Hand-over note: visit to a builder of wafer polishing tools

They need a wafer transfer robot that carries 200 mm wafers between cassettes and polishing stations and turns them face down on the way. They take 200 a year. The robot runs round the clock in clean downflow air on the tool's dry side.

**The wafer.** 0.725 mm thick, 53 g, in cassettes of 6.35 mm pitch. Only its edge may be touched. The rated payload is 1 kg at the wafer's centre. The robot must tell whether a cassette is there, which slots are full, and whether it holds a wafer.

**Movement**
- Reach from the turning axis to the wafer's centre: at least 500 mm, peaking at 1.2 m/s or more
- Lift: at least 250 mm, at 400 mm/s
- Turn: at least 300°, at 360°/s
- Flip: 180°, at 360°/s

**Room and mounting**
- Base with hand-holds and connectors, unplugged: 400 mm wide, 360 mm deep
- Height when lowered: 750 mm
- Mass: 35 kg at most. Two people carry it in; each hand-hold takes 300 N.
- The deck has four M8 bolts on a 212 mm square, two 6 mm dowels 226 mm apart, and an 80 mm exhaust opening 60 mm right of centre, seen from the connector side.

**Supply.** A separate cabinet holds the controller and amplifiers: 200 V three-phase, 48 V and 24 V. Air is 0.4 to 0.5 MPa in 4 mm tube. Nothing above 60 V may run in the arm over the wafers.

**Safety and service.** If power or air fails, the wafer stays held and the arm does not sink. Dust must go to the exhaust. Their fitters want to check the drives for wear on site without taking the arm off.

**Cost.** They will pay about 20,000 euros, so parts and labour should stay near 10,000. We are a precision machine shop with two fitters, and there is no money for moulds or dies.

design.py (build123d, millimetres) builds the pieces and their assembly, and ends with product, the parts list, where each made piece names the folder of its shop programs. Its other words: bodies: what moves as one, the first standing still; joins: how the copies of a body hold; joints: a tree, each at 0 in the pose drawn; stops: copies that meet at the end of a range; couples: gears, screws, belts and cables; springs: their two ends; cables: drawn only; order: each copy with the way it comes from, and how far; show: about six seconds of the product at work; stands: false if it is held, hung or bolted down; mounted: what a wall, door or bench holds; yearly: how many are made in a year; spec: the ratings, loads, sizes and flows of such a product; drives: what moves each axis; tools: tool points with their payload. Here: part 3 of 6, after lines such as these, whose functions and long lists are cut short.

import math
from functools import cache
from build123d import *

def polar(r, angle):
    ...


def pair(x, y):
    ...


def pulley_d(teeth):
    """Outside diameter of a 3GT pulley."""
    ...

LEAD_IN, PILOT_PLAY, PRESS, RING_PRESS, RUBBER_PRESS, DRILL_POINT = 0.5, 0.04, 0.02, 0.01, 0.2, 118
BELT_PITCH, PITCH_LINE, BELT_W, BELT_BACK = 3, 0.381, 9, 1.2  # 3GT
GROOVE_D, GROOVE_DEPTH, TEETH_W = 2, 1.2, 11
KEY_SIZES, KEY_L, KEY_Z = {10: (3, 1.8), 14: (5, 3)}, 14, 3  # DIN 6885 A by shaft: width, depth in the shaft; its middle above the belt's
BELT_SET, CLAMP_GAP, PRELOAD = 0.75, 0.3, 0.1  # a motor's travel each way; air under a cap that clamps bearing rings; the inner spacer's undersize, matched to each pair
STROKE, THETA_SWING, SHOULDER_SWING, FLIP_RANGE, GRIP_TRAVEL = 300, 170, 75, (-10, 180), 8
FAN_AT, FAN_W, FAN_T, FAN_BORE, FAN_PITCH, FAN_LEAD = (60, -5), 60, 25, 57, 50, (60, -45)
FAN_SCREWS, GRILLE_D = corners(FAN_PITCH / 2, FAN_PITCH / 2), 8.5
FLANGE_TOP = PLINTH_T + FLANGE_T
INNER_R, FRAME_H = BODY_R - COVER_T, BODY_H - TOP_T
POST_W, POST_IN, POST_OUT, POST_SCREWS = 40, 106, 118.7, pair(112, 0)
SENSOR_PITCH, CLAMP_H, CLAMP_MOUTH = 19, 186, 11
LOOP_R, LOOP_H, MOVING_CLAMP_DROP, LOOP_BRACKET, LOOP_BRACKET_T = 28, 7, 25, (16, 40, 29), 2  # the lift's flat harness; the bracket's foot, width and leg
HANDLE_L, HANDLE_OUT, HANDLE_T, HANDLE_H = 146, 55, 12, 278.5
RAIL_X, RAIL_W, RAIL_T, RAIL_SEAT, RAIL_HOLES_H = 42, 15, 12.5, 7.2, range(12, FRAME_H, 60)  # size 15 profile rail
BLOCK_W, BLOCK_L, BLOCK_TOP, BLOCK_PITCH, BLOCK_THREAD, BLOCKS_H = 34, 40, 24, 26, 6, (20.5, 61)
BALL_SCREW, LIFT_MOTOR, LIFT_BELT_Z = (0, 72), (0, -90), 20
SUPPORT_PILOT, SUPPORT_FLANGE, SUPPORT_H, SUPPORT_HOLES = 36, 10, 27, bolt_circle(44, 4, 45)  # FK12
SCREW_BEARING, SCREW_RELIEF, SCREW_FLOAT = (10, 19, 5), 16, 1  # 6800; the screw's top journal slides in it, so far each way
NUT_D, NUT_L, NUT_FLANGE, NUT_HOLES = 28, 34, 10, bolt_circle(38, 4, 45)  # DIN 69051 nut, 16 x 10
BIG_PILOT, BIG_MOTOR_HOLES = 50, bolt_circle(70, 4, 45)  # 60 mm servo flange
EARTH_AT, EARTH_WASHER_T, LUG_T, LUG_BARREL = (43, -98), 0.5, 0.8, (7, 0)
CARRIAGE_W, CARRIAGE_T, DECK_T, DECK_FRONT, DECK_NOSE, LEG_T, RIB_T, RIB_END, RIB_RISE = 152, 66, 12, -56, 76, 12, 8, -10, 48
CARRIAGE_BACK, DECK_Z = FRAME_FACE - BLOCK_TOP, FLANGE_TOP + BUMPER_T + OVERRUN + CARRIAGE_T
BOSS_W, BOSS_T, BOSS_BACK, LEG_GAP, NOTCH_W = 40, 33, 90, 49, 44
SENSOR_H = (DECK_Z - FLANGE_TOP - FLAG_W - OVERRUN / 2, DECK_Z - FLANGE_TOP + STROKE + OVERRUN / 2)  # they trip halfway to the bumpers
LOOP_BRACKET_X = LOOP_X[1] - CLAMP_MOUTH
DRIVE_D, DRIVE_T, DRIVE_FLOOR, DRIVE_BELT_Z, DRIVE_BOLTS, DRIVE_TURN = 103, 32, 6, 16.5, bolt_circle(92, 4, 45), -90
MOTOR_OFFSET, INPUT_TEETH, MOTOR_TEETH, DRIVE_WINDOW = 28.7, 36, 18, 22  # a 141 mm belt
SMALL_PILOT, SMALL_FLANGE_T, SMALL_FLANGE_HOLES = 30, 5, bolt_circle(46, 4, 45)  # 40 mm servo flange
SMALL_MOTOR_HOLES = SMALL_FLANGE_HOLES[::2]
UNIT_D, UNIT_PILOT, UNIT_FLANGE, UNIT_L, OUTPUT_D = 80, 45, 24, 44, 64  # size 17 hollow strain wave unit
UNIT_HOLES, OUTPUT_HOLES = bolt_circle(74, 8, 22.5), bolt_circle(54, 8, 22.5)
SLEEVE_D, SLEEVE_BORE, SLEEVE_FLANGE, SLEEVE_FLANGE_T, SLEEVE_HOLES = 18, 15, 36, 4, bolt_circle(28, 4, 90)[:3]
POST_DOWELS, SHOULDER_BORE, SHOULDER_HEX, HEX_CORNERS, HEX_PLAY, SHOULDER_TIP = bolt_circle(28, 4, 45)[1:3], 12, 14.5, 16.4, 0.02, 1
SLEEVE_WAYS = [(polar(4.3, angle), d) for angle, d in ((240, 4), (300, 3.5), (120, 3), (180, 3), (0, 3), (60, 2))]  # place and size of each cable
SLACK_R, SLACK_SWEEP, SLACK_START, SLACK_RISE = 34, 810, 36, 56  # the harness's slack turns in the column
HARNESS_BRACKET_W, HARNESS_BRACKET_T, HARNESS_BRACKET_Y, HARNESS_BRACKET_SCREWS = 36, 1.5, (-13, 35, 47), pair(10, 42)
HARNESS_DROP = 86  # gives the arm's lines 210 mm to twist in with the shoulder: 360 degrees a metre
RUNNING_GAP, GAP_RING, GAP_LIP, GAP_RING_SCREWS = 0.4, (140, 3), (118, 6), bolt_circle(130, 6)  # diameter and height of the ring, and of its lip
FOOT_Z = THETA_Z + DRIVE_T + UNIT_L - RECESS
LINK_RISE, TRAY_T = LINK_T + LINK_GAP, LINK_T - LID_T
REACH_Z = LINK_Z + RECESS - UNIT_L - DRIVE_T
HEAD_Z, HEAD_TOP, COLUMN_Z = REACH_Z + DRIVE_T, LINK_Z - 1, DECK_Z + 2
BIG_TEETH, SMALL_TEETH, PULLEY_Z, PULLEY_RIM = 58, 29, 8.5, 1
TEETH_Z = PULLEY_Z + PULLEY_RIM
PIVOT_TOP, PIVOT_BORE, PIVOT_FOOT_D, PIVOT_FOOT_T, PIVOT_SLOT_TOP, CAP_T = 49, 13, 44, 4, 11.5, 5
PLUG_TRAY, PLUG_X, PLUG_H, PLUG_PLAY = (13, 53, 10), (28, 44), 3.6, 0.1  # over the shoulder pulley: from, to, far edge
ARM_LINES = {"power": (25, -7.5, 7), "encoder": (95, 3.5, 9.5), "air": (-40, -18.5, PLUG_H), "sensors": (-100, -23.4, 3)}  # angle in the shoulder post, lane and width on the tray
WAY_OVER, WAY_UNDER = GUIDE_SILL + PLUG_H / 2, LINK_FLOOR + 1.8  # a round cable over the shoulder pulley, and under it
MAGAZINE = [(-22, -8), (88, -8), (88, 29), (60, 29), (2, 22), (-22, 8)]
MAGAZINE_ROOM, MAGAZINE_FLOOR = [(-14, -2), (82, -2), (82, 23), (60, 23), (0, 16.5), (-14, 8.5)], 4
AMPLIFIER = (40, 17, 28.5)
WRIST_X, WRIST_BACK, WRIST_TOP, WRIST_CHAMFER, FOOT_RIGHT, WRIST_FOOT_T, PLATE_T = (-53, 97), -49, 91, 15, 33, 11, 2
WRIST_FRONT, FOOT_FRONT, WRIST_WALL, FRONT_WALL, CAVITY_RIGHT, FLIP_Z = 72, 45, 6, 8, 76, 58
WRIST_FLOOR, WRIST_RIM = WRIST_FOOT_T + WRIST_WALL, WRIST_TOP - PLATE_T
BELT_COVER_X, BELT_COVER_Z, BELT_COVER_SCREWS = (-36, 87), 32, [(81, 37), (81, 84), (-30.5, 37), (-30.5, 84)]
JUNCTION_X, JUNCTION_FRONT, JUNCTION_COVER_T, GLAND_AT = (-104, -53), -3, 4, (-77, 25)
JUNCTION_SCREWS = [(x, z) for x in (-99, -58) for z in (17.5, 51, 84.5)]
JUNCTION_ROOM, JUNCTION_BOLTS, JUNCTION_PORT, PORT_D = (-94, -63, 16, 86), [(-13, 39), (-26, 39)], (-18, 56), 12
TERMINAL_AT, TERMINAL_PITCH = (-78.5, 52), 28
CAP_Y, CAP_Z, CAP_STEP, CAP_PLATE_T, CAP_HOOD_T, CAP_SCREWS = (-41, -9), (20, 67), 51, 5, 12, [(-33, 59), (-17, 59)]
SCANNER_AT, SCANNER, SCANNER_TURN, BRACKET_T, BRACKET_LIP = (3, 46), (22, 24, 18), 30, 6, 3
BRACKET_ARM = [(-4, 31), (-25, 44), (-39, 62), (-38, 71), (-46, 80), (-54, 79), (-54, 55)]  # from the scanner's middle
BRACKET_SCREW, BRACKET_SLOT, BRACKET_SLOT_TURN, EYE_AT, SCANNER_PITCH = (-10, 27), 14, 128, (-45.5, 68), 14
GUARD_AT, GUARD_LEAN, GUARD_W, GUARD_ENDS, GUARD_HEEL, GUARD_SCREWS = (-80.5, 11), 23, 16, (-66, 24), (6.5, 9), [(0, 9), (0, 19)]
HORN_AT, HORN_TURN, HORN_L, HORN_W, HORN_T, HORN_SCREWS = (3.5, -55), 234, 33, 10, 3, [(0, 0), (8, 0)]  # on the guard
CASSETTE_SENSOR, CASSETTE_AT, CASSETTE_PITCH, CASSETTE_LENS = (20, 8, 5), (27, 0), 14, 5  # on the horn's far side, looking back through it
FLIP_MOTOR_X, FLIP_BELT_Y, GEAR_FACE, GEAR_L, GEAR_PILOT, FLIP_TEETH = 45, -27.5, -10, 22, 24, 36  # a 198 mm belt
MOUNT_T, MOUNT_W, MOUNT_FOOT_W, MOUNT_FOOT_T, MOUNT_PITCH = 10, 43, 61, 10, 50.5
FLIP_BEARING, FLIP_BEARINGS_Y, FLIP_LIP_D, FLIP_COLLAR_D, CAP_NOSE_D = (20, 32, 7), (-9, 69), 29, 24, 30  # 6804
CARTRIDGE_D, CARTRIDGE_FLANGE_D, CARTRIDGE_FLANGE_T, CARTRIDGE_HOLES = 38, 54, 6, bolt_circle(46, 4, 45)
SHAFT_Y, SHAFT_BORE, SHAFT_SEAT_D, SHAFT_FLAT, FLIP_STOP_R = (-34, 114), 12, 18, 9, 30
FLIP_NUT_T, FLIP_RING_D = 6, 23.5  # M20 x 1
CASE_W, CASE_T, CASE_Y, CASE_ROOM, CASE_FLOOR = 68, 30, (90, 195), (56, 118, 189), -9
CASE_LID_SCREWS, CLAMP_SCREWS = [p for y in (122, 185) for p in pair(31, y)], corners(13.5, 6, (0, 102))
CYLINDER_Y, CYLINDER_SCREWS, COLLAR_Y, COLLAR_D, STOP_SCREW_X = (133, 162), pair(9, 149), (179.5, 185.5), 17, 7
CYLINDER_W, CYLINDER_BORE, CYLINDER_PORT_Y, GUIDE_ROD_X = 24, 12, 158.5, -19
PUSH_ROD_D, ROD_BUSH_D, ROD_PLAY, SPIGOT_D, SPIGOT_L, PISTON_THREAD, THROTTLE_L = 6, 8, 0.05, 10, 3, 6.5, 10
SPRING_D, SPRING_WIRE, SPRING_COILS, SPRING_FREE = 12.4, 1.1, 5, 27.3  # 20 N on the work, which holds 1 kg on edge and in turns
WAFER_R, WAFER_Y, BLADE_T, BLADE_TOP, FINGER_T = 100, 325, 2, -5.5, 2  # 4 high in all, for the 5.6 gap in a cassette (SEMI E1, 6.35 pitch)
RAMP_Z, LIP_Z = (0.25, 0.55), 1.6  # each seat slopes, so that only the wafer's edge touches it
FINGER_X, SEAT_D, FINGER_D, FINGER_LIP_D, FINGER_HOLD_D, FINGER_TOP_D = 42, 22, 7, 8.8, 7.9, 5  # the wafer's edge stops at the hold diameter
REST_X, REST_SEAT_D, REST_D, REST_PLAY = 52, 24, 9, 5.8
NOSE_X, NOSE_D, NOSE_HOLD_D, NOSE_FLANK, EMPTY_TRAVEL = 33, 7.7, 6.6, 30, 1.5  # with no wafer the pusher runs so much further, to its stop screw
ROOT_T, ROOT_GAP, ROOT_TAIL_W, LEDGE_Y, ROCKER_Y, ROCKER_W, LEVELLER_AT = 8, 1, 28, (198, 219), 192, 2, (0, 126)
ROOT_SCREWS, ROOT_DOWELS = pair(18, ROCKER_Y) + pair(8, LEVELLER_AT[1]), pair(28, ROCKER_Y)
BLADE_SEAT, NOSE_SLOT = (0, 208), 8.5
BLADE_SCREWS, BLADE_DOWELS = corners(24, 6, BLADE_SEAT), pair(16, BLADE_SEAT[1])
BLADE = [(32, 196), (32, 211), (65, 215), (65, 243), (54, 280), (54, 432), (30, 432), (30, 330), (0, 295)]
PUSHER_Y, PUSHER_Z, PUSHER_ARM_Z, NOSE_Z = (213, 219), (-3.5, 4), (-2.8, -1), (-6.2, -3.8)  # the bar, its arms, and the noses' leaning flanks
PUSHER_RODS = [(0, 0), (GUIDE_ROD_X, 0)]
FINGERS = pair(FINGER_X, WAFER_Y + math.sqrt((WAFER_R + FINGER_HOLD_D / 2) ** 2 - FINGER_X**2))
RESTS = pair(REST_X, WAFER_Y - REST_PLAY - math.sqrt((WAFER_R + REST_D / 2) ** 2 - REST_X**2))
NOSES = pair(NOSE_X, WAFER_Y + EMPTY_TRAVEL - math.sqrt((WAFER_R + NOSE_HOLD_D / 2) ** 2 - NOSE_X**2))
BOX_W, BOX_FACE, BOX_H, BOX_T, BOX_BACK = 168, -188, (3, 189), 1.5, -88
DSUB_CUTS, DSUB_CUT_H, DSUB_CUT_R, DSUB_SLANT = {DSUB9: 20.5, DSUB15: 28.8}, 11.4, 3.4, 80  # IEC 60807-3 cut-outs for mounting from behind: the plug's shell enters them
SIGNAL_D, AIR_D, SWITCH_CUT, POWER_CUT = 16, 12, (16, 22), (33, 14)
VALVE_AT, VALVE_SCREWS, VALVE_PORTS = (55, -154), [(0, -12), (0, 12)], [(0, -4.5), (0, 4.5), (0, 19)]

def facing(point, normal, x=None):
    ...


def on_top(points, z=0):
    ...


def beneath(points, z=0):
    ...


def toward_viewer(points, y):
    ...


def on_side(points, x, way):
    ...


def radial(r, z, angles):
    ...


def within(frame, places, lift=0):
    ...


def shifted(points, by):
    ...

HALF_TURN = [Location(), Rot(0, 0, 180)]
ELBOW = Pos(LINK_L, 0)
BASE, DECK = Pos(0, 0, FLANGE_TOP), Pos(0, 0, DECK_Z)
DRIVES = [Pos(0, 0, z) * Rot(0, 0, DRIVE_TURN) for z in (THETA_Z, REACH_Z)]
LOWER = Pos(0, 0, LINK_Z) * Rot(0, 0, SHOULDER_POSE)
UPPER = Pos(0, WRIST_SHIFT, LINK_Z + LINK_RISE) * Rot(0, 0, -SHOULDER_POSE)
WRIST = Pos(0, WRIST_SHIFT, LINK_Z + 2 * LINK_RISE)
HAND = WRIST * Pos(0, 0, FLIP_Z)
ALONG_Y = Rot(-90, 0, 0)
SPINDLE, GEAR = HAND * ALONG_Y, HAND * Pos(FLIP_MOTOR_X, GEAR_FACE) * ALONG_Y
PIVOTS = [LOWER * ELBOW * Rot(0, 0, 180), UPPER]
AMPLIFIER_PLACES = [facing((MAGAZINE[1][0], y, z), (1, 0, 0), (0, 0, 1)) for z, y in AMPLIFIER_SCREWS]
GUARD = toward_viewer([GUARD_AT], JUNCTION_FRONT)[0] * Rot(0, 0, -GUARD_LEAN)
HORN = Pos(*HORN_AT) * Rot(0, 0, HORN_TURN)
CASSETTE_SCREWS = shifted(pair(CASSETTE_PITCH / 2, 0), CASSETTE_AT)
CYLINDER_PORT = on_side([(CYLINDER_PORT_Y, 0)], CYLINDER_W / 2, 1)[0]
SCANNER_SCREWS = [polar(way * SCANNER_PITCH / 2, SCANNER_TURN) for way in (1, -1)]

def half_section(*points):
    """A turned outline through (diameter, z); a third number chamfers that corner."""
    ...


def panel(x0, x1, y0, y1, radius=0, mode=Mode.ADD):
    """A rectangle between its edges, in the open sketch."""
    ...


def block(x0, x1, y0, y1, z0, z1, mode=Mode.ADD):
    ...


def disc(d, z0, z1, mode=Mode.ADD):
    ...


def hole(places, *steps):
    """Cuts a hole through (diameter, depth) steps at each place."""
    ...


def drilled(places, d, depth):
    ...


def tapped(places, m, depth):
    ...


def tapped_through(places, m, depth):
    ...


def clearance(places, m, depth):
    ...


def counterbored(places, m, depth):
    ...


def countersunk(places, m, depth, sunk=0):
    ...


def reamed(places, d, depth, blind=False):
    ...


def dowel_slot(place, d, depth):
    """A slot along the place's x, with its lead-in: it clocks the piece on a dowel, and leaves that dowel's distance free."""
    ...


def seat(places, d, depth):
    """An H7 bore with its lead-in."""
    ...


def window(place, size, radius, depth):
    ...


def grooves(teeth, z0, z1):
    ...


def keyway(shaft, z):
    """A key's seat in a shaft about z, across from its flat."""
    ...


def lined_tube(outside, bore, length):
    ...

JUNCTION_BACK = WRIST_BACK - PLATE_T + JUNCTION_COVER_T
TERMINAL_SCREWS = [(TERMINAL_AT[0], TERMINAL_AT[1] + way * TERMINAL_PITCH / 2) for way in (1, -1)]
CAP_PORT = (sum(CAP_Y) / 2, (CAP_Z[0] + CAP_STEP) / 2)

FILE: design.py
@cache
def make_junction_box():
    left, right = JUNCTION_X
    with BuildPart() as box:
        block(left, right, JUNCTION_BACK, JUNCTION_FRONT, WRIST_FOOT_T, WRIST_TOP)
        with BuildSketch(Plane.XZ.offset(-JUNCTION_BACK)):
            panel(*JUNCTION_ROOM, 6.5)
        extrude(amount=JUNCTION_BACK - JUNCTION_FRONT + WRIST_WALL, mode=Mode.SUBTRACT)
        tapped(toward_viewer(JUNCTION_SCREWS, JUNCTION_BACK), 3, 7)
        tapped_through(toward_viewer(TERMINAL_SCREWS, JUNCTION_FRONT - WRIST_WALL), 3, WRIST_WALL)
        tapped_through(on_side(JUNCTION_BOLTS, right, 1), 4, right - JUNCTION_ROOM[1])
        drilled(on_side([JUNCTION_PORT], right, 1) + on_side([CAP_PORT], left, -1), PORT_D, right - JUNCTION_ROOM[1])
        tapped(on_side(CAP_SCREWS, left, -1), 3, 6.5)
        tapped_through(within(GUARD, beneath(GUARD_SCREWS)), 3, WRIST_WALL)
    return box.part


@cache
def make_junction_cover():
    with BuildPart() as cover:
        with BuildSketch():
            panel(*JUNCTION_X, WRIST_FOOT_T, WRIST_TOP, 1)
        extrude(amount=JUNCTION_COVER_T)
        countersunk(on_top(JUNCTION_SCREWS, JUNCTION_COVER_T), 3, JUNCTION_COVER_T)
        tapped_through(on_top([GLAND_AT], JUNCTION_COVER_T), 12, JUNCTION_COVER_T)
    return cover.part


@cache
def make_cord_guard():
    """The sloping bar under the junction box: it carries the horn, and the cord is tied to it."""
    (low, high), half = GUARD_ENDS, GUARD_W / 2
    with BuildPart() as guard:
        with BuildSketch() as outline:
            Polygon((half, high), (-half, high), (-half, low), (half - GUARD_HEEL[0], low), (half, low + GUARD_HEEL[1]), align=None)
            fillet(outline.vertices(), 2)
        extrude(amount=HORN_T)
        clearance(on_top(GUARD_SCREWS, HORN_T) + within(HORN, on_top(HORN_SCREWS, HORN_T)), 3, HORN_T)
    return guard.part


@cache
def make_cord_horn():
    """Holds the cassette sensor out beside the links. Like the scanner it faces back: with the arm drawn back it is 210 mm from a cassette, and nothing of the robot lies between."""
    with BuildPart() as horn:
        with BuildSketch():
            SlotCenterPoint((HORN_L / 2, 0), (HORN_L, 0), HORN_W)
        extrude(amount=HORN_T)
        tapped_through(on_top(HORN_SCREWS + CASSETTE_SCREWS, HORN_T), 3, HORN_T)
        drilled(on_top([CASSETTE_AT], HORN_T), CASSETTE_LENS + 0.5, HORN_T)
    return horn.part


@cache
def make_side_cap():
    """A hood over the junction box's test port."""
    with BuildPart() as cap:
        with BuildSketch():
            panel(-CAP_Y[1], -CAP_Y[0], *CAP_Z, 2)
        extrude(amount=CAP_PLATE_T)
        with BuildSketch():
            panel(-CAP_Y[1], -CAP_Y[0], CAP_Z[0], CAP_STEP, 2)
        extrude(amount=CAP_HOOD_T)
        window(beneath([(-CAP_PORT[0], CAP_PORT[1])])[0], (24, 23), 4.5, CAP_HOOD_T - 3)
        countersunk(on_top([(-y, z) for y, z in CAP_SCREWS], CAP_PLATE_T), 3, CAP_PLATE_T)
    return cap.part


@cache
def make_sensor_bracket():
    """The slanted bracket: the mapping scanner sits on its lip, facing back; the sensor at its tip looks ahead over the wrist, for the beam of a station whose shutter is open."""
    wide, long, high = SCANNER
    base = [tuple(Vector(x, y).rotate(Axis.Z, SCANNER_TURN))[:2] for x, y in ((-wide / 2, long / 2), *pair(-wide / 2, -long / 2 - BRACKET_LIP))]
    slot = Vector(*BELT_COVER_SCREWS[3]) - Vector(*SCANNER_AT)
    with BuildPart() as bracket:
        with BuildSketch() as outline:
            Polygon(*base, *BRACKET_ARM, align=None)
            fillet(outline.vertices().filter_by(lambda v: v.Y > 0), 3.5)
            with Locations(slot):
                SlotOverall(BRACKET_SLOT, 3.6, rotation=BRACKET_SLOT_TURN, mode=Mode.SUBTRACT)
        extrude(amount=BRACKET_T)
        with Locations(Rot(0, 0, SCANNER_TURN)):
            block(-wide / 2, wide / 2, -long / 2 - BRACKET_LIP, -long / 2, BRACKET_T, BRACKET_T + high)
        countersunk(beneath(SCANNER_SCREWS), 3, BRACKET_T)
        clearance(on_top([BRACKET_SCREW], BRACKET_T), 3, BRACKET_T)
        clearance(on_top([(0, 0)], BRACKET_T), 4, BRACKET_T)
        tapped_through(on_top([EYE_AT], BRACKET_T), 6, BRACKET_T)
    return bracket.part


@cache
def make_gear_mount():
    floor = WRIST_FLOOR - FLIP_Z
    with BuildPart() as mount:
        with BuildSketch():
            panel(-MOUNT_W / 2, MOUNT_W / 2, floor, MOUNT_W / 2 + 1)
            panel(-MOUNT_FOOT_W / 2, MOUNT_FOOT_W / 2, floor, floor + MOUNT_FOOT_T)
            with Locations(*pair(MOUNT_W / 2 + 2, floor + MOUNT_FOOT_T + 3)):
                RectangleRounded(10, 6, 2, mode=Mode.SUBTRACT)  # room for the screws' heads
        extrude(amount=MOUNT_T)
        seat(beneath([(0, 0)]), GEAR_PILOT, MOUNT_T)
        counterbored(on_top(SMALL_FLANGE_HOLES, MOUNT_T), 4, MOUNT_T)
        drilled([facing((x, floor + MOUNT_FOOT_T, MOUNT_T / 2), (0, 1, 0)) for x, _ in pair(MOUNT_PITCH / 2, 0)], 5, MOUNT_FOOT_T)  # 0.5 each way to tension the belt
    return mount.part


CAP_FACE = WRIST_FRONT + CARTRIDGE_FLANGE_T
FLIP_SHOULDER = FLIP_BEARINGS_Y[1] + FLIP_BEARING[2]


@cache
def make_flip_cartridge():
    back, outside = FLIP_BEARINGS_Y[0] - 2, CARTRIDGE_D - PILOT_PLAY
    with BuildPart() as cartridge:
        revolve(half_section((FLIP_LIP_D, back), (outside, back, LEAD_IN), (outside, WRIST_FRONT), (CARTRIDGE_FLANGE_D, WRIST_FRONT), (CARTRIDGE_FLANGE_D, CAP_FACE, 0.3),
                             (FLIP_BEARING[1], CAP_FACE, LEAD_IN), (FLIP_BEARING[1], FLIP_BEARINGS_Y[0]), (FLIP_LIP_D, FLIP_BEARINGS_Y[0])), Axis.Z)
        clearance(on_top(CARTRIDGE_HOLES, CAP_FACE), 3, CARTRIDGE_FLANGE_T)
    return cartridge.part


@cache
def make_flip_spacer():
    return lined_tube(FLIP_BEARING[1] - 0.1, FLIP_LIP_D - 1, FLIP_BEARINGS_Y[1] - FLIP_BEARINGS_Y[0] - FLIP_BEARING[2])


@cache
def make_shaft_spacer():
    return lined_tube(FLIP_RING_D, FLIP_BEARING[0] + 0.1, FLIP_BEARINGS_Y[1] - FLIP_BEARINGS_Y[0] - FLIP_BEARING[2] - PRELOAD)

@cache
def make_seal_cap():
    """Clamps the outer rings, and closes the cartridge with a long gap round the shaft's collar."""
    front, nose, spigot = CAP_FACE + CARTRIDGE_FLANGE_T, CASE_Y[0] - 1, FLIP_BEARING[1] - PILOT_PLAY
    relief, bore = FLIP_LIP_D - 1, FLIP_COLLAR_D + 2 * RUNNING_GAP
    with BuildPart() as cap:
        revolve(half_section((relief, FLIP_SHOULDER), (spigot, FLIP_SHOULDER, LEAD_IN), (spigot, CAP_FACE + CLAMP_GAP), (CARTRIDGE_FLANGE_D, CAP_FACE + CLAMP_GAP), (CARTRIDGE_FLANGE_D, front, LEAD_IN),
                             (CAP_NOSE_D, front), (CAP_NOSE_D, nose, LEAD_IN), (bore, nose, LEAD_IN), (bore, CAP_FACE), (relief, CAP_FACE)), Axis.Z)
        clearance(on_top(CARTRIDGE_HOLES, front), 3, CARTRIDGE_FLANGE_T)
    return cap.part


@cache
def make_flip_shaft():
    """A nut draws both inner rings and their spacer against its collar; the hand is clamped on the flat at its front."""
    (back, front), journal, collar, thread = SHAFT_Y, FLIP_BEARING[0], FLIP_COLLAR_D, FLIP_BEARINGS_Y[0] - FLIP_NUT_T
    with BuildPart() as shaft:
        revolve(half_section((SHAFT_BORE, back, LEAD_IN), (SHAFT_SEAT_D - PRESS, back, LEAD_IN), (SHAFT_SEAT_D - PRESS, thread), (journal - PRESS, thread, LEAD_IN), (journal - PRESS, FLIP_BEARINGS_Y[1] - 1),
                             (journal + RING_PRESS, FLIP_BEARINGS_Y[1]), (journal + RING_PRESS, FLIP_SHOULDER), (collar, FLIP_SHOULDER, 0.3), (collar, CASE_Y[0], 0.3),
                             (journal - PILOT_PLAY, CASE_Y[0]), (journal - PILOT_PLAY, front, LEAD_IN), (SHAFT_BORE, front, LEAD_IN)), Axis.Z)
        block(-journal, journal, -journal, FLAT - SHAFT_SEAT_D / 2, back, thread - 1, Mode.SUBTRACT)
        block(-journal, journal, -journal, -SHAFT_FLAT, CASE_Y[0] + 0.5, front, Mode.SUBTRACT)
    return shaft.part


# ================================================================ hand
CASE_RIM, LEDGE_Z, PISTON_END = CASE_T / 2 - PLATE_T, BLADE_TOP - BLADE_T, COLLAR_Y[0] - SPIGOT_L + PISTON_THREAD
ROOT_Z = -CASE_T / 2 - ROOT_GAP - ROOT_T


@cache
def make_grip_case():
    (back, front), half = CASE_Y, CASE_W / 2
    with BuildPart() as case:
        with BuildSketch(Plane.XY.offset(-CASE_T / 2)):
            panel(-half, half, back, front)
        extrude(amount=CASE_T - PLATE_T)
        with BuildSketch(Plane.XY.offset(CASE_FLOOR)):
            panel(-CASE_ROOM[0] / 2, CASE_ROOM[0] / 2, *CASE_ROOM[1:], 4.5)
        extrude(amount=CASE_T, mode=Mode.SUBTRACT)
        seat(toward_viewer([(0, 0)], back), FLIP_BEARING[0], SHAFT_Y[1] - back + 1)
        drilled(toward_viewer([(0, 0)], back), SHAFT_BORE + 1, CASE_ROOM[1] - back)
        block(-half, half, back, SHAFT_Y[1] + 1, SHAFT_FLAT - CLAMP_GAP, CASE_T, Mode.SUBTRACT)
        tapped(on_top(CLAMP_SCREWS, SHAFT_FLAT - CLAMP_GAP), 3, 9)
        reamed(toward_viewer([(FLIP_STOP_R, 0)], back), 4 - PRESS, 8, blind=True)
        reamed([facing((x, front, z), (0, 1, 0)) for x, z in PUSHER_RODS], ROD_BUSH_D, front - CASE_ROOM[2])
        tapped_through([facing((STOP_SCREW_X, front, 0), (0, 1, 0))], 3, front - CASE_ROOM[2])
        tapped(on_top(CASE_LID_SCREWS, CASE_RIM), 3, 6)
        tapped_through(on_top(CYLINDER_SCREWS + ROOT_SCREWS[2:], CASE_FLOOR), 3, CASE_T / 2)
        tapped(beneath(ROOT_SCREWS[:2], -CASE_T / 2), 3, 7.5)
        reamed(beneath(ROOT_DOWELS, -CASE_T / 2), 3 - PRESS, 5, blind=True)
    return case.part


@cache
def make_blade_root():
    """Carries the blade flat on its ledge, and rocks on a rib under the case; a jack at its tail sets the pitch, 3.7 mm at the tips for a turn, and the flip's zero sets the roll.

    The lock screws stand in line with rib and jack, so that they bend nothing.
    """
    side = [(ROOT_TAIL_W / 2, CASE_ROOM[1]), (CASE_W / 2, ROCKER_Y - ROOT_T), (CASE_W / 2, LEDGE_Y[1])]
    with BuildPart() as root:
        with BuildSketch(Plane.XY.offset(ROOT_Z)):
            Polygon(*side, *[(-x, y) for x, y in side[::-1]], align=None)
        extrude(amount=ROOT_T)
        block(-CASE_W / 2, CASE_W / 2, ROCKER_Y - ROCKER_W / 2, ROCKER_Y + ROCKER_W / 2, ROOT_Z, -CASE_T / 2)
        block(-CASE_W / 2, CASE_W / 2, *LEDGE_Y, ROOT_Z, LEDGE_Z)
        counterbored(beneath(ROOT_SCREWS, ROOT_Z), 3, ROOT_T + ROOT_GAP)
        reamed(beneath(ROOT_DOWELS[:1], ROOT_Z), 3, ROOT_T + ROOT_GAP)
        dowel_slot(beneath(ROOT_DOWELS, ROOT_Z)[1], 3, ROOT_T + ROOT_GAP)
        tapped_through(beneath([LEVELLER_AT], ROOT_Z), 6, ROOT_T)
        tapped(on_top(BLADE_SCREWS, LEDGE_Z), 3, 7.5)
        reamed(on_top(BLADE_DOWELS, LEDGE_Z), 3 - PRESS, 6, blind=True)
    return root.part


@cache
def make_clamp_cap():
    """Bears on the shaft's flat, and draws the shaft down into the case's bore."""
    with BuildPart() as cap:
        block(-CASE_W / 2, CASE_W / 2, CASE_Y[0] + 1, SHAFT_Y[1] + 0.5, SHAFT_FLAT, CASE_T / 2)
        clearance(on_top(CLAMP_SCREWS, CASE_T / 2), 3, CASE_T / 2)
    return cap.part


@cache
def make_grip_lid():
    with BuildPart() as lid:
        block(-CASE_W / 2, CASE_W / 2, SHAFT_Y[1] + 1, CASE_Y[1], 0, PLATE_T)
        clearance(on_top(CASE_LID_SCREWS, PLATE_T), 3, PLATE_T)
    return lid.part


@cache
def make_blade():
    """Ground flat on both faces; the pusher's noses run free in its two slots."""
    with BuildPart() as blade:
        with BuildSketch() as outline:
            Polygon(*BLADE, *[(-x, y) for x, y in BLADE[-2::-1]], align=None)
            fillet(outline.vertices().filter_by(lambda v: abs(v.X) < 1), 25)
            fillet(outline.vertices().filter_by(lambda v: abs(v.X) > 20), 4)
            with Locations(*shifted(NOSES, (0, -GRIP_TRAVEL / 2))):
                SlotCenterToCenter(GRIP_TRAVEL, NOSE_SLOT, rotation=90, mode=Mode.SUBTRACT)
        extrude(amount=BLADE_T)
        countersunk(on_top(BLADE_SCREWS, BLADE_T), 3, BLADE_T)
        reamed(on_top(BLADE_DOWELS[:1], BLADE_T), 3, BLADE_T)
        dowel_slot(Pos(*BLADE_DOWELS[1], BLADE_T), 3, BLADE_T)
        tapped_through(on_top(FINGERS + RESTS, BLADE_T), 2, BLADE_T)
    return blade.part


@cache
def make_push_rod():
    (back, collar), rod, end = COLLAR_Y, PUSH_ROD_D - ROD_PLAY, COLLAR_Y[0] - SPIGOT_L
    with BuildPart() as pin:
        revolve(half_section((0, end), (SPIGOT_D, end, LEAD_IN), (SPIGOT_D, back), (COLLAR_D, back, 0.3), (COLLAR_D, collar, 0.3), (rod, collar), (rod, PUSHER_Y[0], 0.3), (0, PUSHER_Y[0])), Axis.Z)
        tapped(beneath([(0, 0)], end), 4, PISTON_THREAD + 1.1)
        tapped([Pos(0, 0, PUSHER_Y[0])], 3, 7)
    return pin.part


@cache
def make_guide_rod():
    """Runs in the case's second bush, and keeps the pusher from turning."""
    rod, end = PUSH_ROD_D - ROD_PLAY, COLLAR_Y[1]
    with BuildPart() as pin:
        revolve(half_section((0, end), (rod, end, LEAD_IN), (rod, PUSHER_Y[0], 0.3), (0, PUSHER_Y[0])), Axis.Z)
        tapped([Pos(0, 0, PUSHER_Y[0])], 3, 7)
    return pin.part


@cache
def make_pusher():
    """Its two noses press the wafer's edge against the fingers, and their leaning flanks hold it down when it is turned over; its two rods carry it 2 mm clear of the blade."""
    (foot, lip), (low, high), half = NOSE_Z, PUSHER_ARM_Z, NOSE_X + NOSE_D / 2
    with BuildPart() as pusher:
        with BuildSketch(Plane.XY.offset(low)) as arms:
            panel(-half, half, *PUSHER_Y)
            for x, y in NOSES:
                panel(x - NOSE_D / 2, x + NOSE_D / 2, sum(PUSHER_Y) / 2, y)
                with Locations((x, y)):
                    Circle(NOSE_D / 2)
            fillet(arms.vertices().filter_by(lambda v: abs(v.Y - PUSHER_Y[1]) < 0.01 and abs(v.X) < NOSE_X), 3.5)
        extrude(amount=high - low)
        block(-half, half, *PUSHER_Y, *PUSHER_Z)
        with Locations(*NOSES):
            disc(NOSE_D, lip, low)
            with Locations((0, 0, (foot + lip) / 2)):
                Cone(NOSE_D / 2 - (lip - foot) * math.tan(math.radians(NOSE_FLANK)), NOSE_D / 2, lip - foot)
        clearance([facing((x, PUSHER_Y[1], z), (0, 1, 0)) for x, z in PUSHER_RODS], 3, PUSHER_Y[1] - PUSHER_Y[0])
    return pusher.part


def wafer_pad(seat_d, *post):
    with BuildPart() as pad:
        revolve(half_section((0, 0), (seat_d, 0), (seat_d, RAMP_Z[0]), *post, (FINGER_TOP_D, FINGER_T), (0, FINGER_T)), Axis.Z)
        countersunk([Pos(0, 0, FINGER_T)], 2, FINGER_T)
    return pad.part


@cache
def make_finger():
    """Ramp and leaning flank make a V for the wafer's edge; once the pusher is back, the flank slides a wafer out as the blade leaves it."""
    return wafer_pad(SEAT_D, (FINGER_D, RAMP_Z[1], 0.15), (FINGER_LIP_D, LIP_Z))


@cache
def make_rest_pad():
    """Carries the wafer's near edge; its cone leads in a wafer that lies too near."""
    return wafer_pad(REST_SEAT_D, (REST_D, RAMP_Z[1]))


@cache
def make_grip_spring():
    with BuildPart() as spring:
        disc(SPRING_D, 0, COLLAR_Y[0] - CYLINDER_Y[1])
        disc(SPRING_D - 2 * SPRING_WIRE, 0, COLLAR_Y[0] - CYLINDER_Y[1], Mode.SUBTRACT)
    return spring.part


# ================================================================ standard parts
HEADS = {"ISO4762": {3: (5.5, 3), 4: (7, 4), 5: (8.5, 5), 6: (10, 6), 8: (13, 8)}, "ISO7380": {3: (5.7, 1.65), 4: (7.6, 2.2), 5: (9.5, 2.75)},
         "ISO7045": {3: (5.6, 2.4), 4: (8, 3.1)}}
KEYS = {"ISO4762": {3: 2.5, 4: 3, 5: 4, 6: 5, 8: 6}, "ISO7380": {3: 2, 4: 2.5, 5: 3}, "ISO10642": {2: 1.3, 3: 2, 4: 2.5}, "ISO4026": {3: 1.5, 4: 2, 5: 2.5, 6: 3, 8: 4}}


def hexagon(flats, z0, z1, mode=Mode.ADD):
    with BuildSketch(Plane.XY.offset(z0)) as outline:
        RegularPolygon(flats / 2, 6, major_radius=False)
    extrude(outline.sketch, z1 - z0, mode=mode)


def screw_size(standard):
    kind, size = standard.split()
    return (kind, *(int(v) for v in size[1:].split("x")))


@cache
def make_screw(standard):
    kind, m, length = screw_size(standard)
    d, high = HEADS.get(kind, {}).get(m, (m, 0))
    shank = [(0, -length), (m, -length, min(0.12 * m, 0.6))]
    head = {"ISO4762": [(m, 0), (d, 0), (d, high, 0.1 * m)], "ISO10642": [(m, -0.62 * m), (2.24 * m, 0)], "ISO4026": [(m, 0)]}
    with BuildPart() as screw:
        if kind in head:
            revolve(half_section(*shank, *head[kind], (0, high)), Axis.Z)
        else:
            rim, crown = (0.15, 0.41) if kind == "ISO7380" else (0.42, 0.58)
            revolve(half_section(*shank, (m, 0), (d, 0), (d, rim * high), (0, rim * high)), Axis.Z)
            with BuildSketch(Plane.XZ):
                with BuildLine():
                    Polyline((crown * d / 2, high), (0, high), (0, rim * high), (d / 2, rim * high))
                    RadiusArc((d / 2, rim * high), (crown * d / 2, high), -(0.9 if kind == "ISO7380" else 0.6) * m)
                make_face()
            revolve(axis=Axis.Z)
        if kind == "ISO7045":
            for turn in (0, 90):
                with Locations(Rot(0, 0, turn)):
                    block(-0.45 * m, 0.45 * m, -0.1 * m, 0.1 * m, 0.4 * high, high, Mode.SUBTRACT)
        else:
            hexagon(KEYS[kind][m], high - (0.55 * high or 0.4 * m), high, Mode.SUBTRACT)
    return screw.part


@cache
def make_nut(m, flats, high):
    with BuildPart() as nut:
        hexagon(flats, 0, high)
        revolve(half_section((m, 0), (flats, 0), (1.2 * flats, 0.06 * flats), (1.2 * flats, high - 0.06 * flats), (flats, high), (m, high)), Axis.Z, mode=Mode.INTERSECT)
    return nut.part


@cache
def make_dowel(d, length):
    with BuildPart() as dowel:
        revolve(half_section((0, 0), (d, 0, d / 10), (d, length, d / 10), (0, length)), Axis.Z)
    return dowel.part


@cache
def make_key(shaft):
    """As it lies in its shaft, about the pulley's origin."""
    wide, deep = KEY_SIZES[shaft]
    with BuildPart() as key:
        with BuildSketch(Plane.YZ.offset(deep - shaft / 2)):
            with Locations((0, KEY_Z)):
                SlotOverall(KEY_L, wide, rotation=90)
        extrude(amount=-wide)
    return key.part


@cache
def make_inner_ring(bore, outside, width):
    with BuildPart() as ring:
        land = bore + 0.32 * (outside - bore)
        revolve(half_section((bore, 0, 0.3), (land, 0), (land, width), (bore, width, 0.3)), Axis.Z)
    return ring.part


@cache
def make_outer_ring(bore, outside, width):
    with BuildPart() as ring:
        balls, land = bore + 0.32 * (outside - bore) + 0.1, bore + 0.68 * (outside - bore)
        revolve(half_section((balls, 0.3), (land, 0.3), (land, 0), (outside, 0, 0.3), (outside, width, 0.3), (land, width), (land, width - 0.3), (balls, width - 0.3)), Axis.Z)
    return ring.part


@cache
def make_ring(*outline):
    """Grommets, bushes and clinch parts: one turned outline."""
    with BuildPart() as ring:
        revolve(half_section(*outline), Axis.Z)
    return ring.part


def grommet(hole_d, cable_d, wall=2):
    neck = hole_d + RUBBER_PRESS
    return make_ring((cable_d, -wall), (neck, -wall, 0.4), (neck, 0), (hole_d + 2, 0), (hole_d + 2, 1.5, 0.5), (cable_d, 1.5))


def snap_grommet(hole_d, cable_d, wall=2):
    return make_ring((cable_d, -wall - 2), (hole_d - 0.6, -wall - 2), (hole_d + 1.2, -wall), (hole_d, -wall), (hole_d, 0), (hole_d + 2, 0), (hole_d + 2, 1.5, 0.5), (cable_d, 1.5))


LINERS = {"Shoulder liner": (SHOULDER_BORE, 97), "Joint liner": (PIVOT_BORE, 40), "Flip liner": (SHAFT_BORE, SHAFT_Y[1] - SHAFT_Y[0])}


def liner(name):
    d, length = LINERS[name]
    return make_ring((d - 1, -length), (d + 0.14, -length, 0.3), (d + 0.14, 0), (d - 1, 0))


@cache
def make_gland():
    with BuildPart() as gland:
        revolve(half_section((4, -8), (12, -8), (12, 5.5), (16.7, 5.5), (16.7, 16), (15.9, 17.1), (12, 22), (4, 22)), Axis.Z)
        hexagon(15, 0, 3.5)
        disc(4, 0, 3.5, Mode.SUBTRACT)
    return gland.part


# ================================================================ bought units
BIG_SERVO, SMALL_SERVO, FLIP_SERVO = (60, 110, 14, 30), (40, 68, 8, 25), (40, 50, 8, 14)  # flange, length, shaft, its length
BIG_FLANGE_T, PLUG_T, FLAT = 6, 8, 0.5
SERVO_PLUGS = ((16, 10), (11, 7))  # power and encoder: neither fits the other's socket


def servo_plugs(size):
    """Where the power plug and the encoder plug sit on a servo's side."""
    return [(0, size[0] / 2 + PLUG_T / 2, -size[1] * share) for share in (0.42, 0.64)]


@cache
def make_servo(size):
    wide, length, shaft, _ = size
    pilot, flange, holes, m = (BIG_PILOT, BIG_FLANGE_T, BIG_MOTOR_HOLES, 5) if size == BIG_SERVO else (SMALL_PILOT, SMALL_FLANGE_T, SMALL_MOTOR_HOLES, 4)
    with BuildPart() as servo:
        with BuildSketch():
            RectangleRounded(wide, wide, 4 if size == BIG_SERVO else 3.5)
        extrude(amount=-flange)
        with BuildSketch(Plane.XY.offset(-flange)):
            RectangleRounded(wide, wide, 5)
            with Locations(*[(x + math.copysign(3, x), y + math.copysign(3, y)) for x, y in holes]):
                RectangleRounded(2 * m + 6.5, 2 * m + 6.5, m, mode=Mode.SUBTRACT)
        extrude(amount=flange - length)
        revolve(half_section((0, 0), (pilot, 0), (pilot, 2.5, LEAD_IN), (0, 2.5)), Axis.Z)
        for at, (long, high) in zip(servo_plugs(size), SERVO_PLUGS):
            with Locations(at):
                Box(long, PLUG_T, high)
        clearance(on_top(holes), m, flange)
        disc(shaft + 0.1, -10, 2.5, Mode.SUBTRACT)
        disc(wide / 2 + 0.2, -0.55 * length - 0.1, -9.9, Mode.SUBTRACT)
    return servo.part


@cache
def make_rotor(size):
    wide, length, shaft, out = size
    with BuildPart() as rotor:
        revolve(half_section((0, -0.55 * length), (wide / 2, -0.55 * length), (wide / 2, -10), (shaft, -10), (shaft, out, LEAD_IN), (0, out)), Axis.Z)
        block(shaft / 2 - FLAT, shaft, -shaft, shaft, 3, out, Mode.SUBTRACT)
        if size == BIG_SERVO:
            keyway(shaft, FLANGE_TOP - LIFT_BELT_Z - KEY_Z)
    return rotor.part


PULLEY_END, INPUT_PULLEY_END = 12.5, 11.5  # the input pulley's shorter hub runs 1 clear of the strain wave unit's pilot
PULLEYS = {"Input pulley": (INPUT_TEETH, 25, 33, 3, 1, INPUT_PULLEY_END), "Motor pulley": (MOTOR_TEETH, 8, 16, 3, 1, PULLEY_END), "Lift pulley": (INPUT_TEETH, 14, 26, 4, 2, PULLEY_END),
           "Shaft pulley": (FLIP_TEETH, 10, 22, 4, 2, PULLEY_END), "Flip pulley": (FLIP_TEETH, SHAFT_SEAT_D, 27, 4, 2, PULLEY_END)}  # teeth, bore, hub, set screw, flanges, the hub's end


def set_screw_at(r, end):
    """In the middle of a pulley's hub."""
    return radial(r, (TEETH_W / 2 + PULLEY_RIM + end) / 2, [0])


@cache
def make_pulley(name):
    teeth, bore, hub, m, flanges, end = PULLEYS[name]
    with BuildPart() as pulley:
        disc(pulley_d(teeth), -TEETH_W / 2, TEETH_W / 2)
        disc(hub, TEETH_W / 2, end)
        for z in (TEETH_W / 2, -TEETH_W / 2 - PULLEY_RIM)[:flanges]:
            disc(round(pulley_d(teeth)) + 4, z, z + PULLEY_RIM)
        grooves(teeth, -TEETH_W / 2, TEETH_W / 2)
        disc(bore, -TEETH_W, end, Mode.SUBTRACT)
        tapped_through(set_screw_at(hub / 2, end), m, hub / 2)
        if bore in KEY_SIZES:
            wide, deep = KEY_SIZES[bore]
            block(deep - wide - bore / 2 - 0.2, 0, -wide / 2, wide / 2, -TEETH_W, end, Mode.SUBTRACT)
    return pulley.part


@cache
def make_belt(*wheels, width=BELT_W, thick=BELT_BACK):
    """The back of a toothed belt round (x, y, radius) wheels, taken anticlockwise; an idler on its back has a negative radius."""
    with BuildPart() as belt:
        with BuildSketch():
            for grow, mode in ((thick, Mode.ADD), (0, Mode.SUBTRACT)):
                rounds = [(Vector(x, y), r + grow - thick * (r < 0)) for x, y, r in wheels]
                leave = [math.degrees(math.atan2((q - p).Y, (q - p).X) - math.acos((r - s) / (q - p).length)) for (p, r), (q, s) in zip(rounds, rounds[1:] + rounds[:1])]
                with BuildLine():
                    for k, (p, r) in enumerate(rounds):
                        (q, s), wrap = rounds[(k + 1) % len(rounds)], (leave[k] - leave[k - 1]) % 360 - 360 * (r < 0)
                        ThreePointArc(*[p + Vector(*polar(r, leave[k - 1] + share * wrap)) for share in (0, 0.5, 1)])
                        Line(p + Vector(*polar(r, leave[k])), q + Vector(*polar(s, leave[k])))
                make_face(mode=mode)
        extrude(amount=width / 2, both=True)
    return belt.part


def belt_between(teeth, other, distance):
    return make_belt((0, 0, pulley_d(teeth) / 2), (distance, 0, pulley_d(other) / 2))


@cache
def make_unit_housing():
    """Circular spline and the crossed-roller bearing's outer ring."""
    with BuildPart() as housing:
        revolve(half_section((25.1, -3), (UNIT_PILOT, -3, LEAD_IN), (UNIT_PILOT, 0), (UNIT_D, 0, LEAD_IN), (UNIT_D, UNIT_FLANGE, LEAD_IN), (58.1, UNIT_FLANGE), (58.1, 21.1),
                             (64.1, 18), (58.1, 14.9), (45.1, 14.9), (45.1, 3.9), (25.1, 3.9)), Axis.Z)
        clearance(on_top(UNIT_HOLES, UNIT_FLANGE), 3, UNIT_FLANGE)
    return housing.part


@cache
def make_unit_output():
    """Flexspline, inner ring and output flange."""
    with BuildPart() as output:
        revolve(half_section((43.6, 4), (45, 4), (45, 15), (58, 15), (64, 18), (58, 21), (58, UNIT_FLANGE + 0.1), (OUTPUT_D, UNIT_FLANGE + 0.1), (OUTPUT_D, UNIT_L, LEAD_IN),
                             (25.1, UNIT_L), (25.1, 30), (43.6, 30)), Axis.Z)
        tapped_through(on_top(OUTPUT_HOLES, UNIT_L), 3, 9)
    return output.part


@cache
def make_wave_generator():
    end = DRIVE_BELT_Z - TEETH_W / 2 - DRIVE_T
    with BuildPart() as shaft:
        revolve(half_section((19, end), (25, end, LEAD_IN), (25, 4), (43.5, 4), (43.5, 13), (29, 13), (29, 29.9), (25, 29.9), (25, UNIT_L - 2), (19, UNIT_L - 2)), Axis.Z)
        block(12.5 - FLAT, 13, -13, 13, end, -3.2, Mode.SUBTRACT)
    return shaft.part


@cache
def make_gearhead():
    with BuildPart() as gearhead:
        with BuildSketch():
            RectangleRounded(41, 41, 3)
        extrude(amount=GEAR_L)
        disc(GEAR_PILOT, -4, 0)
        revolve(half_section((0, -4), (10.1, -4), (10.1, 1.9), (27.1, 1.9), (27.1, GEAR_L - 3), (SMALL_PILOT, GEAR_L - 3), (SMALL_PILOT, GEAR_L), (0, GEAR_L)), Axis.Z, mode=Mode.SUBTRACT)
        tapped_through(on_top(SMALL_FLANGE_HOLES, GEAR_L), 4, GEAR_L)
    return gearhead.part


@cache
def make_gear_output():
    end = FLIP_BELT_Y - PULLEY_END - GEAR_FACE
    with BuildPart() as output:
        revolve(half_section((0, end), (10, end, LEAD_IN), (10, 2), (27, 2), (27, 18), (25.6, 18), (25.6, 5), (0, 5)), Axis.Z)
        block(5 - FLAT, 6, -6, 6, end, -8, Mode.SUBTRACT)
        keyway(10, FLIP_BELT_Y - GEAR_FACE - KEY_Z)
    return output.part


GEAR_INPUT_Z = (9, 18)


@cache
def make_gear_input():
    """The gearhead's wave generator, which is screwed onto the flat of the motor's shaft."""
    with BuildPart() as generator:
        disc(25.5, *GEAR_INPUT_Z)
        disc(FLIP_SERVO[2], *GEAR_INPUT_Z, Mode.SUBTRACT)
        tapped_through(radial(13, sum(GEAR_INPUT_Z) / 2, [0]), 3, 13)
    return generator.part


def rail_section(play):
    half, waist = RAIL_W / 2 + play, RAIL_W / 2 - 1.5 + play
    side = [(half, 0), (half, 6), (waist, 7.5), (waist, 8.5), (half, 10), (half, RAIL_T + play)]
    with BuildSketch(Plane.XZ) as section:
        Polygon(*side, *[(-x, z) for x, z in side[::-1]], align=None)
    return section.sketch


@cache
def make_rail():
    with BuildPart() as rail:
        extrude(rail_section(0), FRAME_H, dir=(0, 1, 0))
        hole(on_top([(0, h) for h in RAIL_HOLES_H], RAIL_T), (7.5, 0), (7.5, RAIL_T - RAIL_SEAT), (4.5, RAIL_T - RAIL_SEAT), (4.5, RAIL_T))
    return rail.part


@cache
def make_guide_block():
    with BuildPart() as runner:
        block(-BLOCK_W / 2, BLOCK_W / 2, -BLOCK_L / 2, BLOCK_L / 2, 4.5, BLOCK_TOP)
        extrude(rail_section(0.03), BLOCK_L, both=True, mode=Mode.SUBTRACT)
        tapped_through(on_top(pair(BLOCK_PITCH / 2, 0), BLOCK_TOP), 4, BLOCK_THREAD)
    return runner.part


SCREW_END, LOCK_NUT_H, NUT_H = LIFT_BELT_Z - 7 - FLANGE_TOP, -10, DECK_Z - BOSS_T - FLANGE_TOP


@cache
def make_ball_screw():
    with BuildPart() as screw:
        revolve(half_section((0, SCREW_END), (10, SCREW_END, LEAD_IN), (10, LOCK_NUT_H - 1), (12, LOCK_NUT_H - 1, LEAD_IN), (12, SUPPORT_H), (16, SUPPORT_H), (16, FRAME_H - 2, 0.5),
                             (12, FRAME_H - 2), (12, FRAME_H - SCREW_FLOAT), (10 - RING_PRESS, FRAME_H - SCREW_FLOAT), (10 - RING_PRESS, FRAME_H + 5, LEAD_IN), (0, FRAME_H + 5)), Axis.Z)
        block(5 - FLAT, 6, -6, 6, SCREW_END, LOCK_NUT_H - 1, Mode.SUBTRACT)
        keyway(10, LIFT_BELT_Z + KEY_Z - FLANGE_TOP)
    return screw.part


@cache
def make_ball_nut():
    with BuildPart() as nut:
        with BuildSketch():
            Circle(24)
            Rectangle(48, 40, mode=Mode.INTERSECT)
        extrude(amount=-NUT_FLANGE)
        revolve(half_section((0, 0), (NUT_D, 0), (NUT_D, NUT_L, LEAD_IN), (0, NUT_L)), Axis.Z)
        disc(16.1, -NUT_FLANGE, NUT_L, Mode.SUBTRACT)
        clearance(on_top(NUT_HOLES), 5, NUT_FLANGE)
    return nut.part


@cache
def make_support_unit():
    """Its turning collars stand 1 proud at both ends, so the lock nut and the screw's shoulder run clear of it"""
    with BuildPart() as support:
        with BuildSketch():
            Circle(27)
            Rectangle(44, 44, mode=Mode.INTERSECT)
        extrude(amount=SUPPORT_FLANGE)
        revolve(half_section((0, -3), (SUPPORT_PILOT, -3, LEAD_IN), (SUPPORT_PILOT, SUPPORT_H - 1, LEAD_IN), (0, SUPPORT_H - 1)), Axis.Z)
        disc(17.1, -4, SUPPORT_H, Mode.SUBTRACT)
        disc(24.1, 1.95, 18.05, Mode.SUBTRACT)
        clearance(on_top(SUPPORT_HOLES, SUPPORT_FLANGE), 4, SUPPORT_FLANGE)
    return support.part


@cache
def make_photo_sensor():
    with BuildPart() as sensor:
        block(-12.7, 12.7, -3.5, 3.5, 0, 3)
        for x in (-6, 2.5):
            block(x, x + 3.5, -3.5, 3.5, 3, 16)
        clearance(on_top(pair(SENSOR_PITCH / 2, 0), 3), 3, 3)
    return sensor.part


@cache
def make_harness_clamp():
    with BuildPart() as clamp:
        block(-20, 20, -5, 15, 0, 3)
        block(-20, 20, 5, 15, 3, 16)
        block(-17.5, 17.5, 5, 15, CLAMP_MOUTH - 2.2, CLAMP_MOUTH + 2.2, Mode.SUBTRACT)
        clearance(on_top(pair(SENSOR_PITCH / 2, 0), 3), 3, 3)
    return clamp.part


@cache
def make_harness_grip():
    with BuildPart() as grip:
        revolve(half_section((0, 0), (SLEEVE_BORE + 2 * RUBBER_PRESS, 0), (SLEEVE_BORE + 2 * RUBBER_PRESS, 12, LEAD_IN), (0, 12)), Axis.Z)
        for at, d in SLEEVE_WAYS:
            drilled(on_top([at], 12), d, 12)
    return grip.part


@cache
def make_harness_grommet():
    neck, t = SLEEVE_BORE, HARNESS_BRACKET_T
    with BuildPart() as grip:
        revolve(half_section((0, -3), (neck + 4, -3, LEAD_IN), (neck + 4, 0), (neck, 0), (neck, t), (neck + 1.2, t), (neck - 0.6, t + 3), (0, t + 3)), Axis.Z)
        for at, d in SLEEVE_WAYS:
            drilled(on_top([at], t + 3), d, t + 6)
    return grip.part


@cache
def make_arm_plug(line):
    """Socket and plug as they lie mated in their cradle, with the latch on top."""
    (back, front), half, middle = PLUG_X, ARM_LINES[line][2] / 2, sum(PLUG_X) / 2
    with BuildPart() as plug:
        block(back, middle, -half, half, -PLUG_H / 2, PLUG_H / 2)
        block(middle, front, -half, half, -PLUG_H / 2, PLUG_H / 2 - 1)
        block(middle, front - 3, -1.5, 1.5, 0, PLUG_H / 2)
    return plug.part


@cache
def make_cable_mount():
    with BuildPart() as mount:
        block(-5, 5, -5, 5, -14, 0)
        with Locations(Pos(0, 0, -INNER_R) * Rot(90, 0, 0)):
            Cylinder(INNER_R, 10, mode=Mode.INTERSECT)
        block(-3, 3, -5, 5, -12.5, -11, Mode.SUBTRACT)
        tapped_through([Location()], 4, 10)
    return mount.part


@cache
def make_earth_lug():
    with BuildPart() as lug:
        with BuildSketch():
            Circle(4)
            panel(0, LUG_BARREL[0], -2, 2)
        extrude(amount=LUG_T)
        with Locations(LUG_BARREL):
            disc(4.4, 0, 9)
        clearance([Pos(0, 0, LUG_T)], 4, LUG_T)
    return lug.part


@cache
def make_valve():
    with BuildPart() as valve:
        block(-6, 6, -23, 23, 0, 14)
        block(-6, 6, -23, -16, 14, 26)
        with Locations(*VALVE_PORTS):
            disc(7, 14, 20)
        clearance(on_top(VALVE_SCREWS, 14), 3, 14)
    return valve.part


@cache
def make_terminal_block():
    with BuildPart() as terminals:
        block(-7, 7, -18, 18, 0, 4)
        block(-7, 7, -10, 10, 4, 14)
        clearance(on_top([(0, way * TERMINAL_PITCH / 2) for way in (1, -1)], 4), 3, 4)
    return terminals.part


@cache
def make_amplifier():
    (inside, floor), (long, high, wide) = MAGAZINE_ROOM[1], AMPLIFIER
    with BuildPart() as amplifier:
        with BuildSketch(Plane.XY.offset(MAGAZINE_FLOOR + 0.5)):
            panel(inside - long, inside, floor + 0.5, floor + 0.5 + high, 4.5)
        extrude(amount=wide)
        tapped_through(within(Location(), AMPLIFIER_PLACES, inside - MAGAZINE[1][0]), 3, 5)
    return amplifier.part


@cache
def make_fan():
    """Frame, motor and blades as one"""
    with BuildPart() as fan:
        with BuildSketch():
            RectangleRounded(FAN_W, FAN_W, 4)
            Circle(FAN_BORE / 2, mode=Mode.SUBTRACT)
        extrude(amount=FAN_T)
        disc(28, 0, FAN_T - 2)
        for turn in range(45, 360, 90):
            with Locations(Rot(0, 0, turn)):
                block(0, FAN_W / 2, -1.5, 1.5, 0, 3)
        with Locations(*[Rot(0, 0, turn) * Pos(19, 0, FAN_T / 2 + 1) * Rot(40, 0, 0) for turn in range(0, 360, 72)]):
            Box(15, 1.2, 18)
        tapped_through(on_top(FAN_SCREWS, FAN_T), 4, FAN_T)
    return fan.part


@cache
def make_speed_controller():
    """Its needle throttles the air that leaves the cylinder, and so sets how fast the spring closes the grip."""
    with BuildPart() as controller:
        revolve(half_section((0, -3.5), (3, -3.5, 0.3), (3, 0), (7, 0), (7, THROTTLE_L, LEAD_IN), (0, THROTTLE_L)), Axis.Z)
        disc(3, THROTTLE_L, THROTTLE_L + 2)
        disc(5.5, THROTTLE_L + 2, THROTTLE_L + 4.5)
        with Locations(Pos(0, 0, THROTTLE_L / 2) * Rot(0, -90, 0)):
            disc(5.5, 0, THROTTLE_L)
            disc(1.2, 0, THROTTLE_L, Mode.SUBTRACT)
        disc(1.2, -3.5, THROTTLE_L / 2 + 1, Mode.SUBTRACT)
    return controller.part


@cache
def make_cassette_sensor():
    with BuildPart() as sensor:
        Box(*CASSETTE_SENSOR, align=(Align.CENTER, Align.CENTER, Align.MAX))
        disc(CASSETTE_LENS, 0, HORN_T)
        clearance(on_top(pair(CASSETTE_PITCH / 2, 0)), 3, CASSETTE_SENSOR[2])
    return sensor.part


@cache
def make_air_cylinder():
    """Air enters by the side port in the rod's cap and draws the piston back; the room behind the piston is vented into the case."""
    back, front = CYLINDER_Y
    with BuildPart() as cylinder:
        block(-CYLINDER_W / 2, CYLINDER_W / 2, back, front, CASE_FLOOR, -CASE_FLOOR)
        for side in (1, -1):
            block(side * 9.5 - 3.5, side * 9.5 + 3.5, CYLINDER_SCREWS[0][1] - 3.5, CYLINDER_SCREWS[0][1] + 3.5, 6, -CASE_FLOOR, Mode.SUBTRACT)
        block(-2.5, 2.5, back + 3, front - 3, -CASE_FLOOR, 3 - CASE_FLOOR)
        with Locations(ALONG_Y):
            disc(CYLINDER_BORE + 0.05, front - 13 - GRIP_TRAVEL, front - 6.5, Mode.SUBTRACT)
            disc(4.05, front - 7, front, Mode.SUBTRACT)
            disc(1.5, back, front - 13, Mode.SUBTRACT)
            with Locations((3.6, 0)):
                disc(1.5, front - 7, CYLINDER_PORT_Y + 1, Mode.SUBTRACT)
        hole([CYLINDER_PORT], (3, 0), (3, 4.5), (1.2, 4.5), (1.2, CYLINDER_W / 2 - 3.6))
        clearance(on_top(CYLINDER_SCREWS, 6), 3, 15)
    return cylinder.part

# ================================================================ fittings of the panel and the wrist
def snap_in(size, long_way):
    """The body behind the panel, with a barb at each end."""
    wide, high = size[0] / 2 - 0.1, size[1] / 2 - 0.1
    block(-wide, wide, -high, high, -16, 0)
    for turn in HALF_TURN:
        reach = high if long_way else wide
        with BuildSketch(Plane(turn * Rot(0, 0, 90 * long_way) * Rot(90, 0, 0))) as barb:
            Polygon((reach, -BOX_T), (reach, -7), (reach + 0.6, -BOX_T), align=None)
        extrude(barb.sketch, 3, both=True)


@cache
def make_rocker_switch():
    with BuildPart() as switch:
        block(-9.5, 9.5, -12.5, 12.5, 0, 2)
        with BuildSketch(Plane.YZ):
            Polygon((-10, 2), (10, 2), (10, 5.5), (0, 3.2), (-10, 2.8), align=None)
        extrude(amount=7, both=True)
        snap_in(SWITCH_CUT, True)
    return switch.part


@cache
def make_power_socket():
    with BuildPart() as socket:
        for size, low, mode in (((37, 18), 0, Mode.ADD), (POWER_CUT, 1, Mode.SUBTRACT)):
            with BuildSketch(Plane.XY.offset(low)) as shell:
                Rectangle(*size)
                chamfer(shell.vertices().group_by(Axis.Y)[0], 3.5 - low)
                fillet(shell.vertices(), 2 - low)
            extrude(amount=7 - low, mode=mode)
        block(-2.5, 2.5, POWER_CUT[1] / 2 - 1, 9, 3, 7, Mode.SUBTRACT)  # the notch for the plug's latch
        block(-13, 13, -2, 2, 1, 5)
        snap_in(POWER_CUT, False)
    return socket.part


def hex_fitting(thread, flats, *outline):
    """A bulkhead part with a hexagon on the panel's face."""
    with BuildPart() as fitting:
        add(make_nut(thread - 1, flats, 3.5))
        revolve(half_section(*outline), Axis.Z)
    return fitting.part


@cache
def make_dsub(pitch, shell):
    with BuildPart() as socket:
        block(-pitch / 2 - 2.9, pitch / 2 + 2.9, -6.2, 6.2, -BOX_T - 5, -BOX_T)
        with BuildSketch(Plane.XY.offset(-BOX_T)) as outline:
            Trapezoid(shell, 8.3, DSUB_SLANT, rotation=180)
            fillet(outline.vertices(), 2.6)
        extrude(amount=6)
        window(Pos(0, 0, 6 - BOX_T), (shell - 3, 6), 2, 3)
        tapped_through(on_top(pair(pitch / 2, 0), -BOX_T), 3, 5)
    return socket.part


@cache
def make_jack_screw():
    with BuildPart() as screw:
        hexagon(4.75, 0, 4.8)
        disc(3, -6, 0)
        disc(2.8, 1, 4.8, Mode.SUBTRACT)
    return screw.part


@cache
def make_scanner():
    with BuildPart() as scanner:
        Box(*SCANNER, align=(Align.CENTER, Align.CENTER, Align.MIN))
        chamfer(scanner.faces().sort_by(Axis.Z)[-1].edges(), 0.8)
        tapped_through(beneath(pair(SCANNER_PITCH / 2, 0)), 3, 6)
    return scanner.part


# ================================================================ where everything sits
FLIPPED = Rot(180, 0, 0)
LINKS, HUBS = [LOWER, UPPER], [UPPER * ELBOW * Pos(0, 0, -LINK_RISE), WRIST * Pos(0, 0, -LINK_RISE)]
POST_TOPS = [pivot * Pos(0, 0, LINK_RISE) for pivot in PIVOTS]
UNITS = [drive * Pos(0, 0, DRIVE_T) for drive in DRIVES]
MOTORS = [drive * Pos(MOTOR_OFFSET, 0) for drive in DRIVES]
LIFT_SERVO, SCREW_AXIS, FLIP_SERVO_AT = BASE * Pos(*LIFT_MOTOR) * FLIPPED, BASE * Pos(*BALL_SCREW), GEAR * Pos(0, 0, GEAR_L) * FLIPPED
GEAR_MOUNT = HAND * toward_viewer([(FLIP_MOTOR_X, 0)], GEAR_FACE)[0]
FOOT, HEAD = Pos(0, 0, FOOT_Z), Pos(0, 0, HEAD_Z)
HANDLES = [BASE * turn * Pos(POST_OUT, 0, HANDLE_H) * Rot(90, 0, 0) for turn in HALF_TURN]
LIMIT_SENSORS = within(BASE, on_side([(0, h) for h in SENSOR_H], POST_IN, -1))
LOOP_BRACKET_AT = DECK * Pos(LOOP_BRACKET_X, 0, -DECK_T)
HARNESS_CLAMPS = [BASE * HALF_TURN[1] * on_side([(0, CLAMP_H)], POST_IN, -1)[0], DECK * on_side([(0, -MOVING_CLAMP_DROP)], LOOP_BRACKET_X, 1)[0] * HALF_TURN[1]]
HARNESS_TOP = Pos(0, 0, REACH_Z - HARNESS_DROP) * Rot(0, 0, -SLACK_SWEEP)
ARM_PLUGS = {line: LOWER * Pos(0, lane, WAY_OVER) for line, (_, lane, _) in ARM_LINES.items()}
WRIST_FLANGE = HUBS[1] * Pos(0, 0, TEETH_Z) * FLIPPED
GUARD_PLACE, THROTTLE = WRIST * GUARD, HAND * CYLINDER_PORT
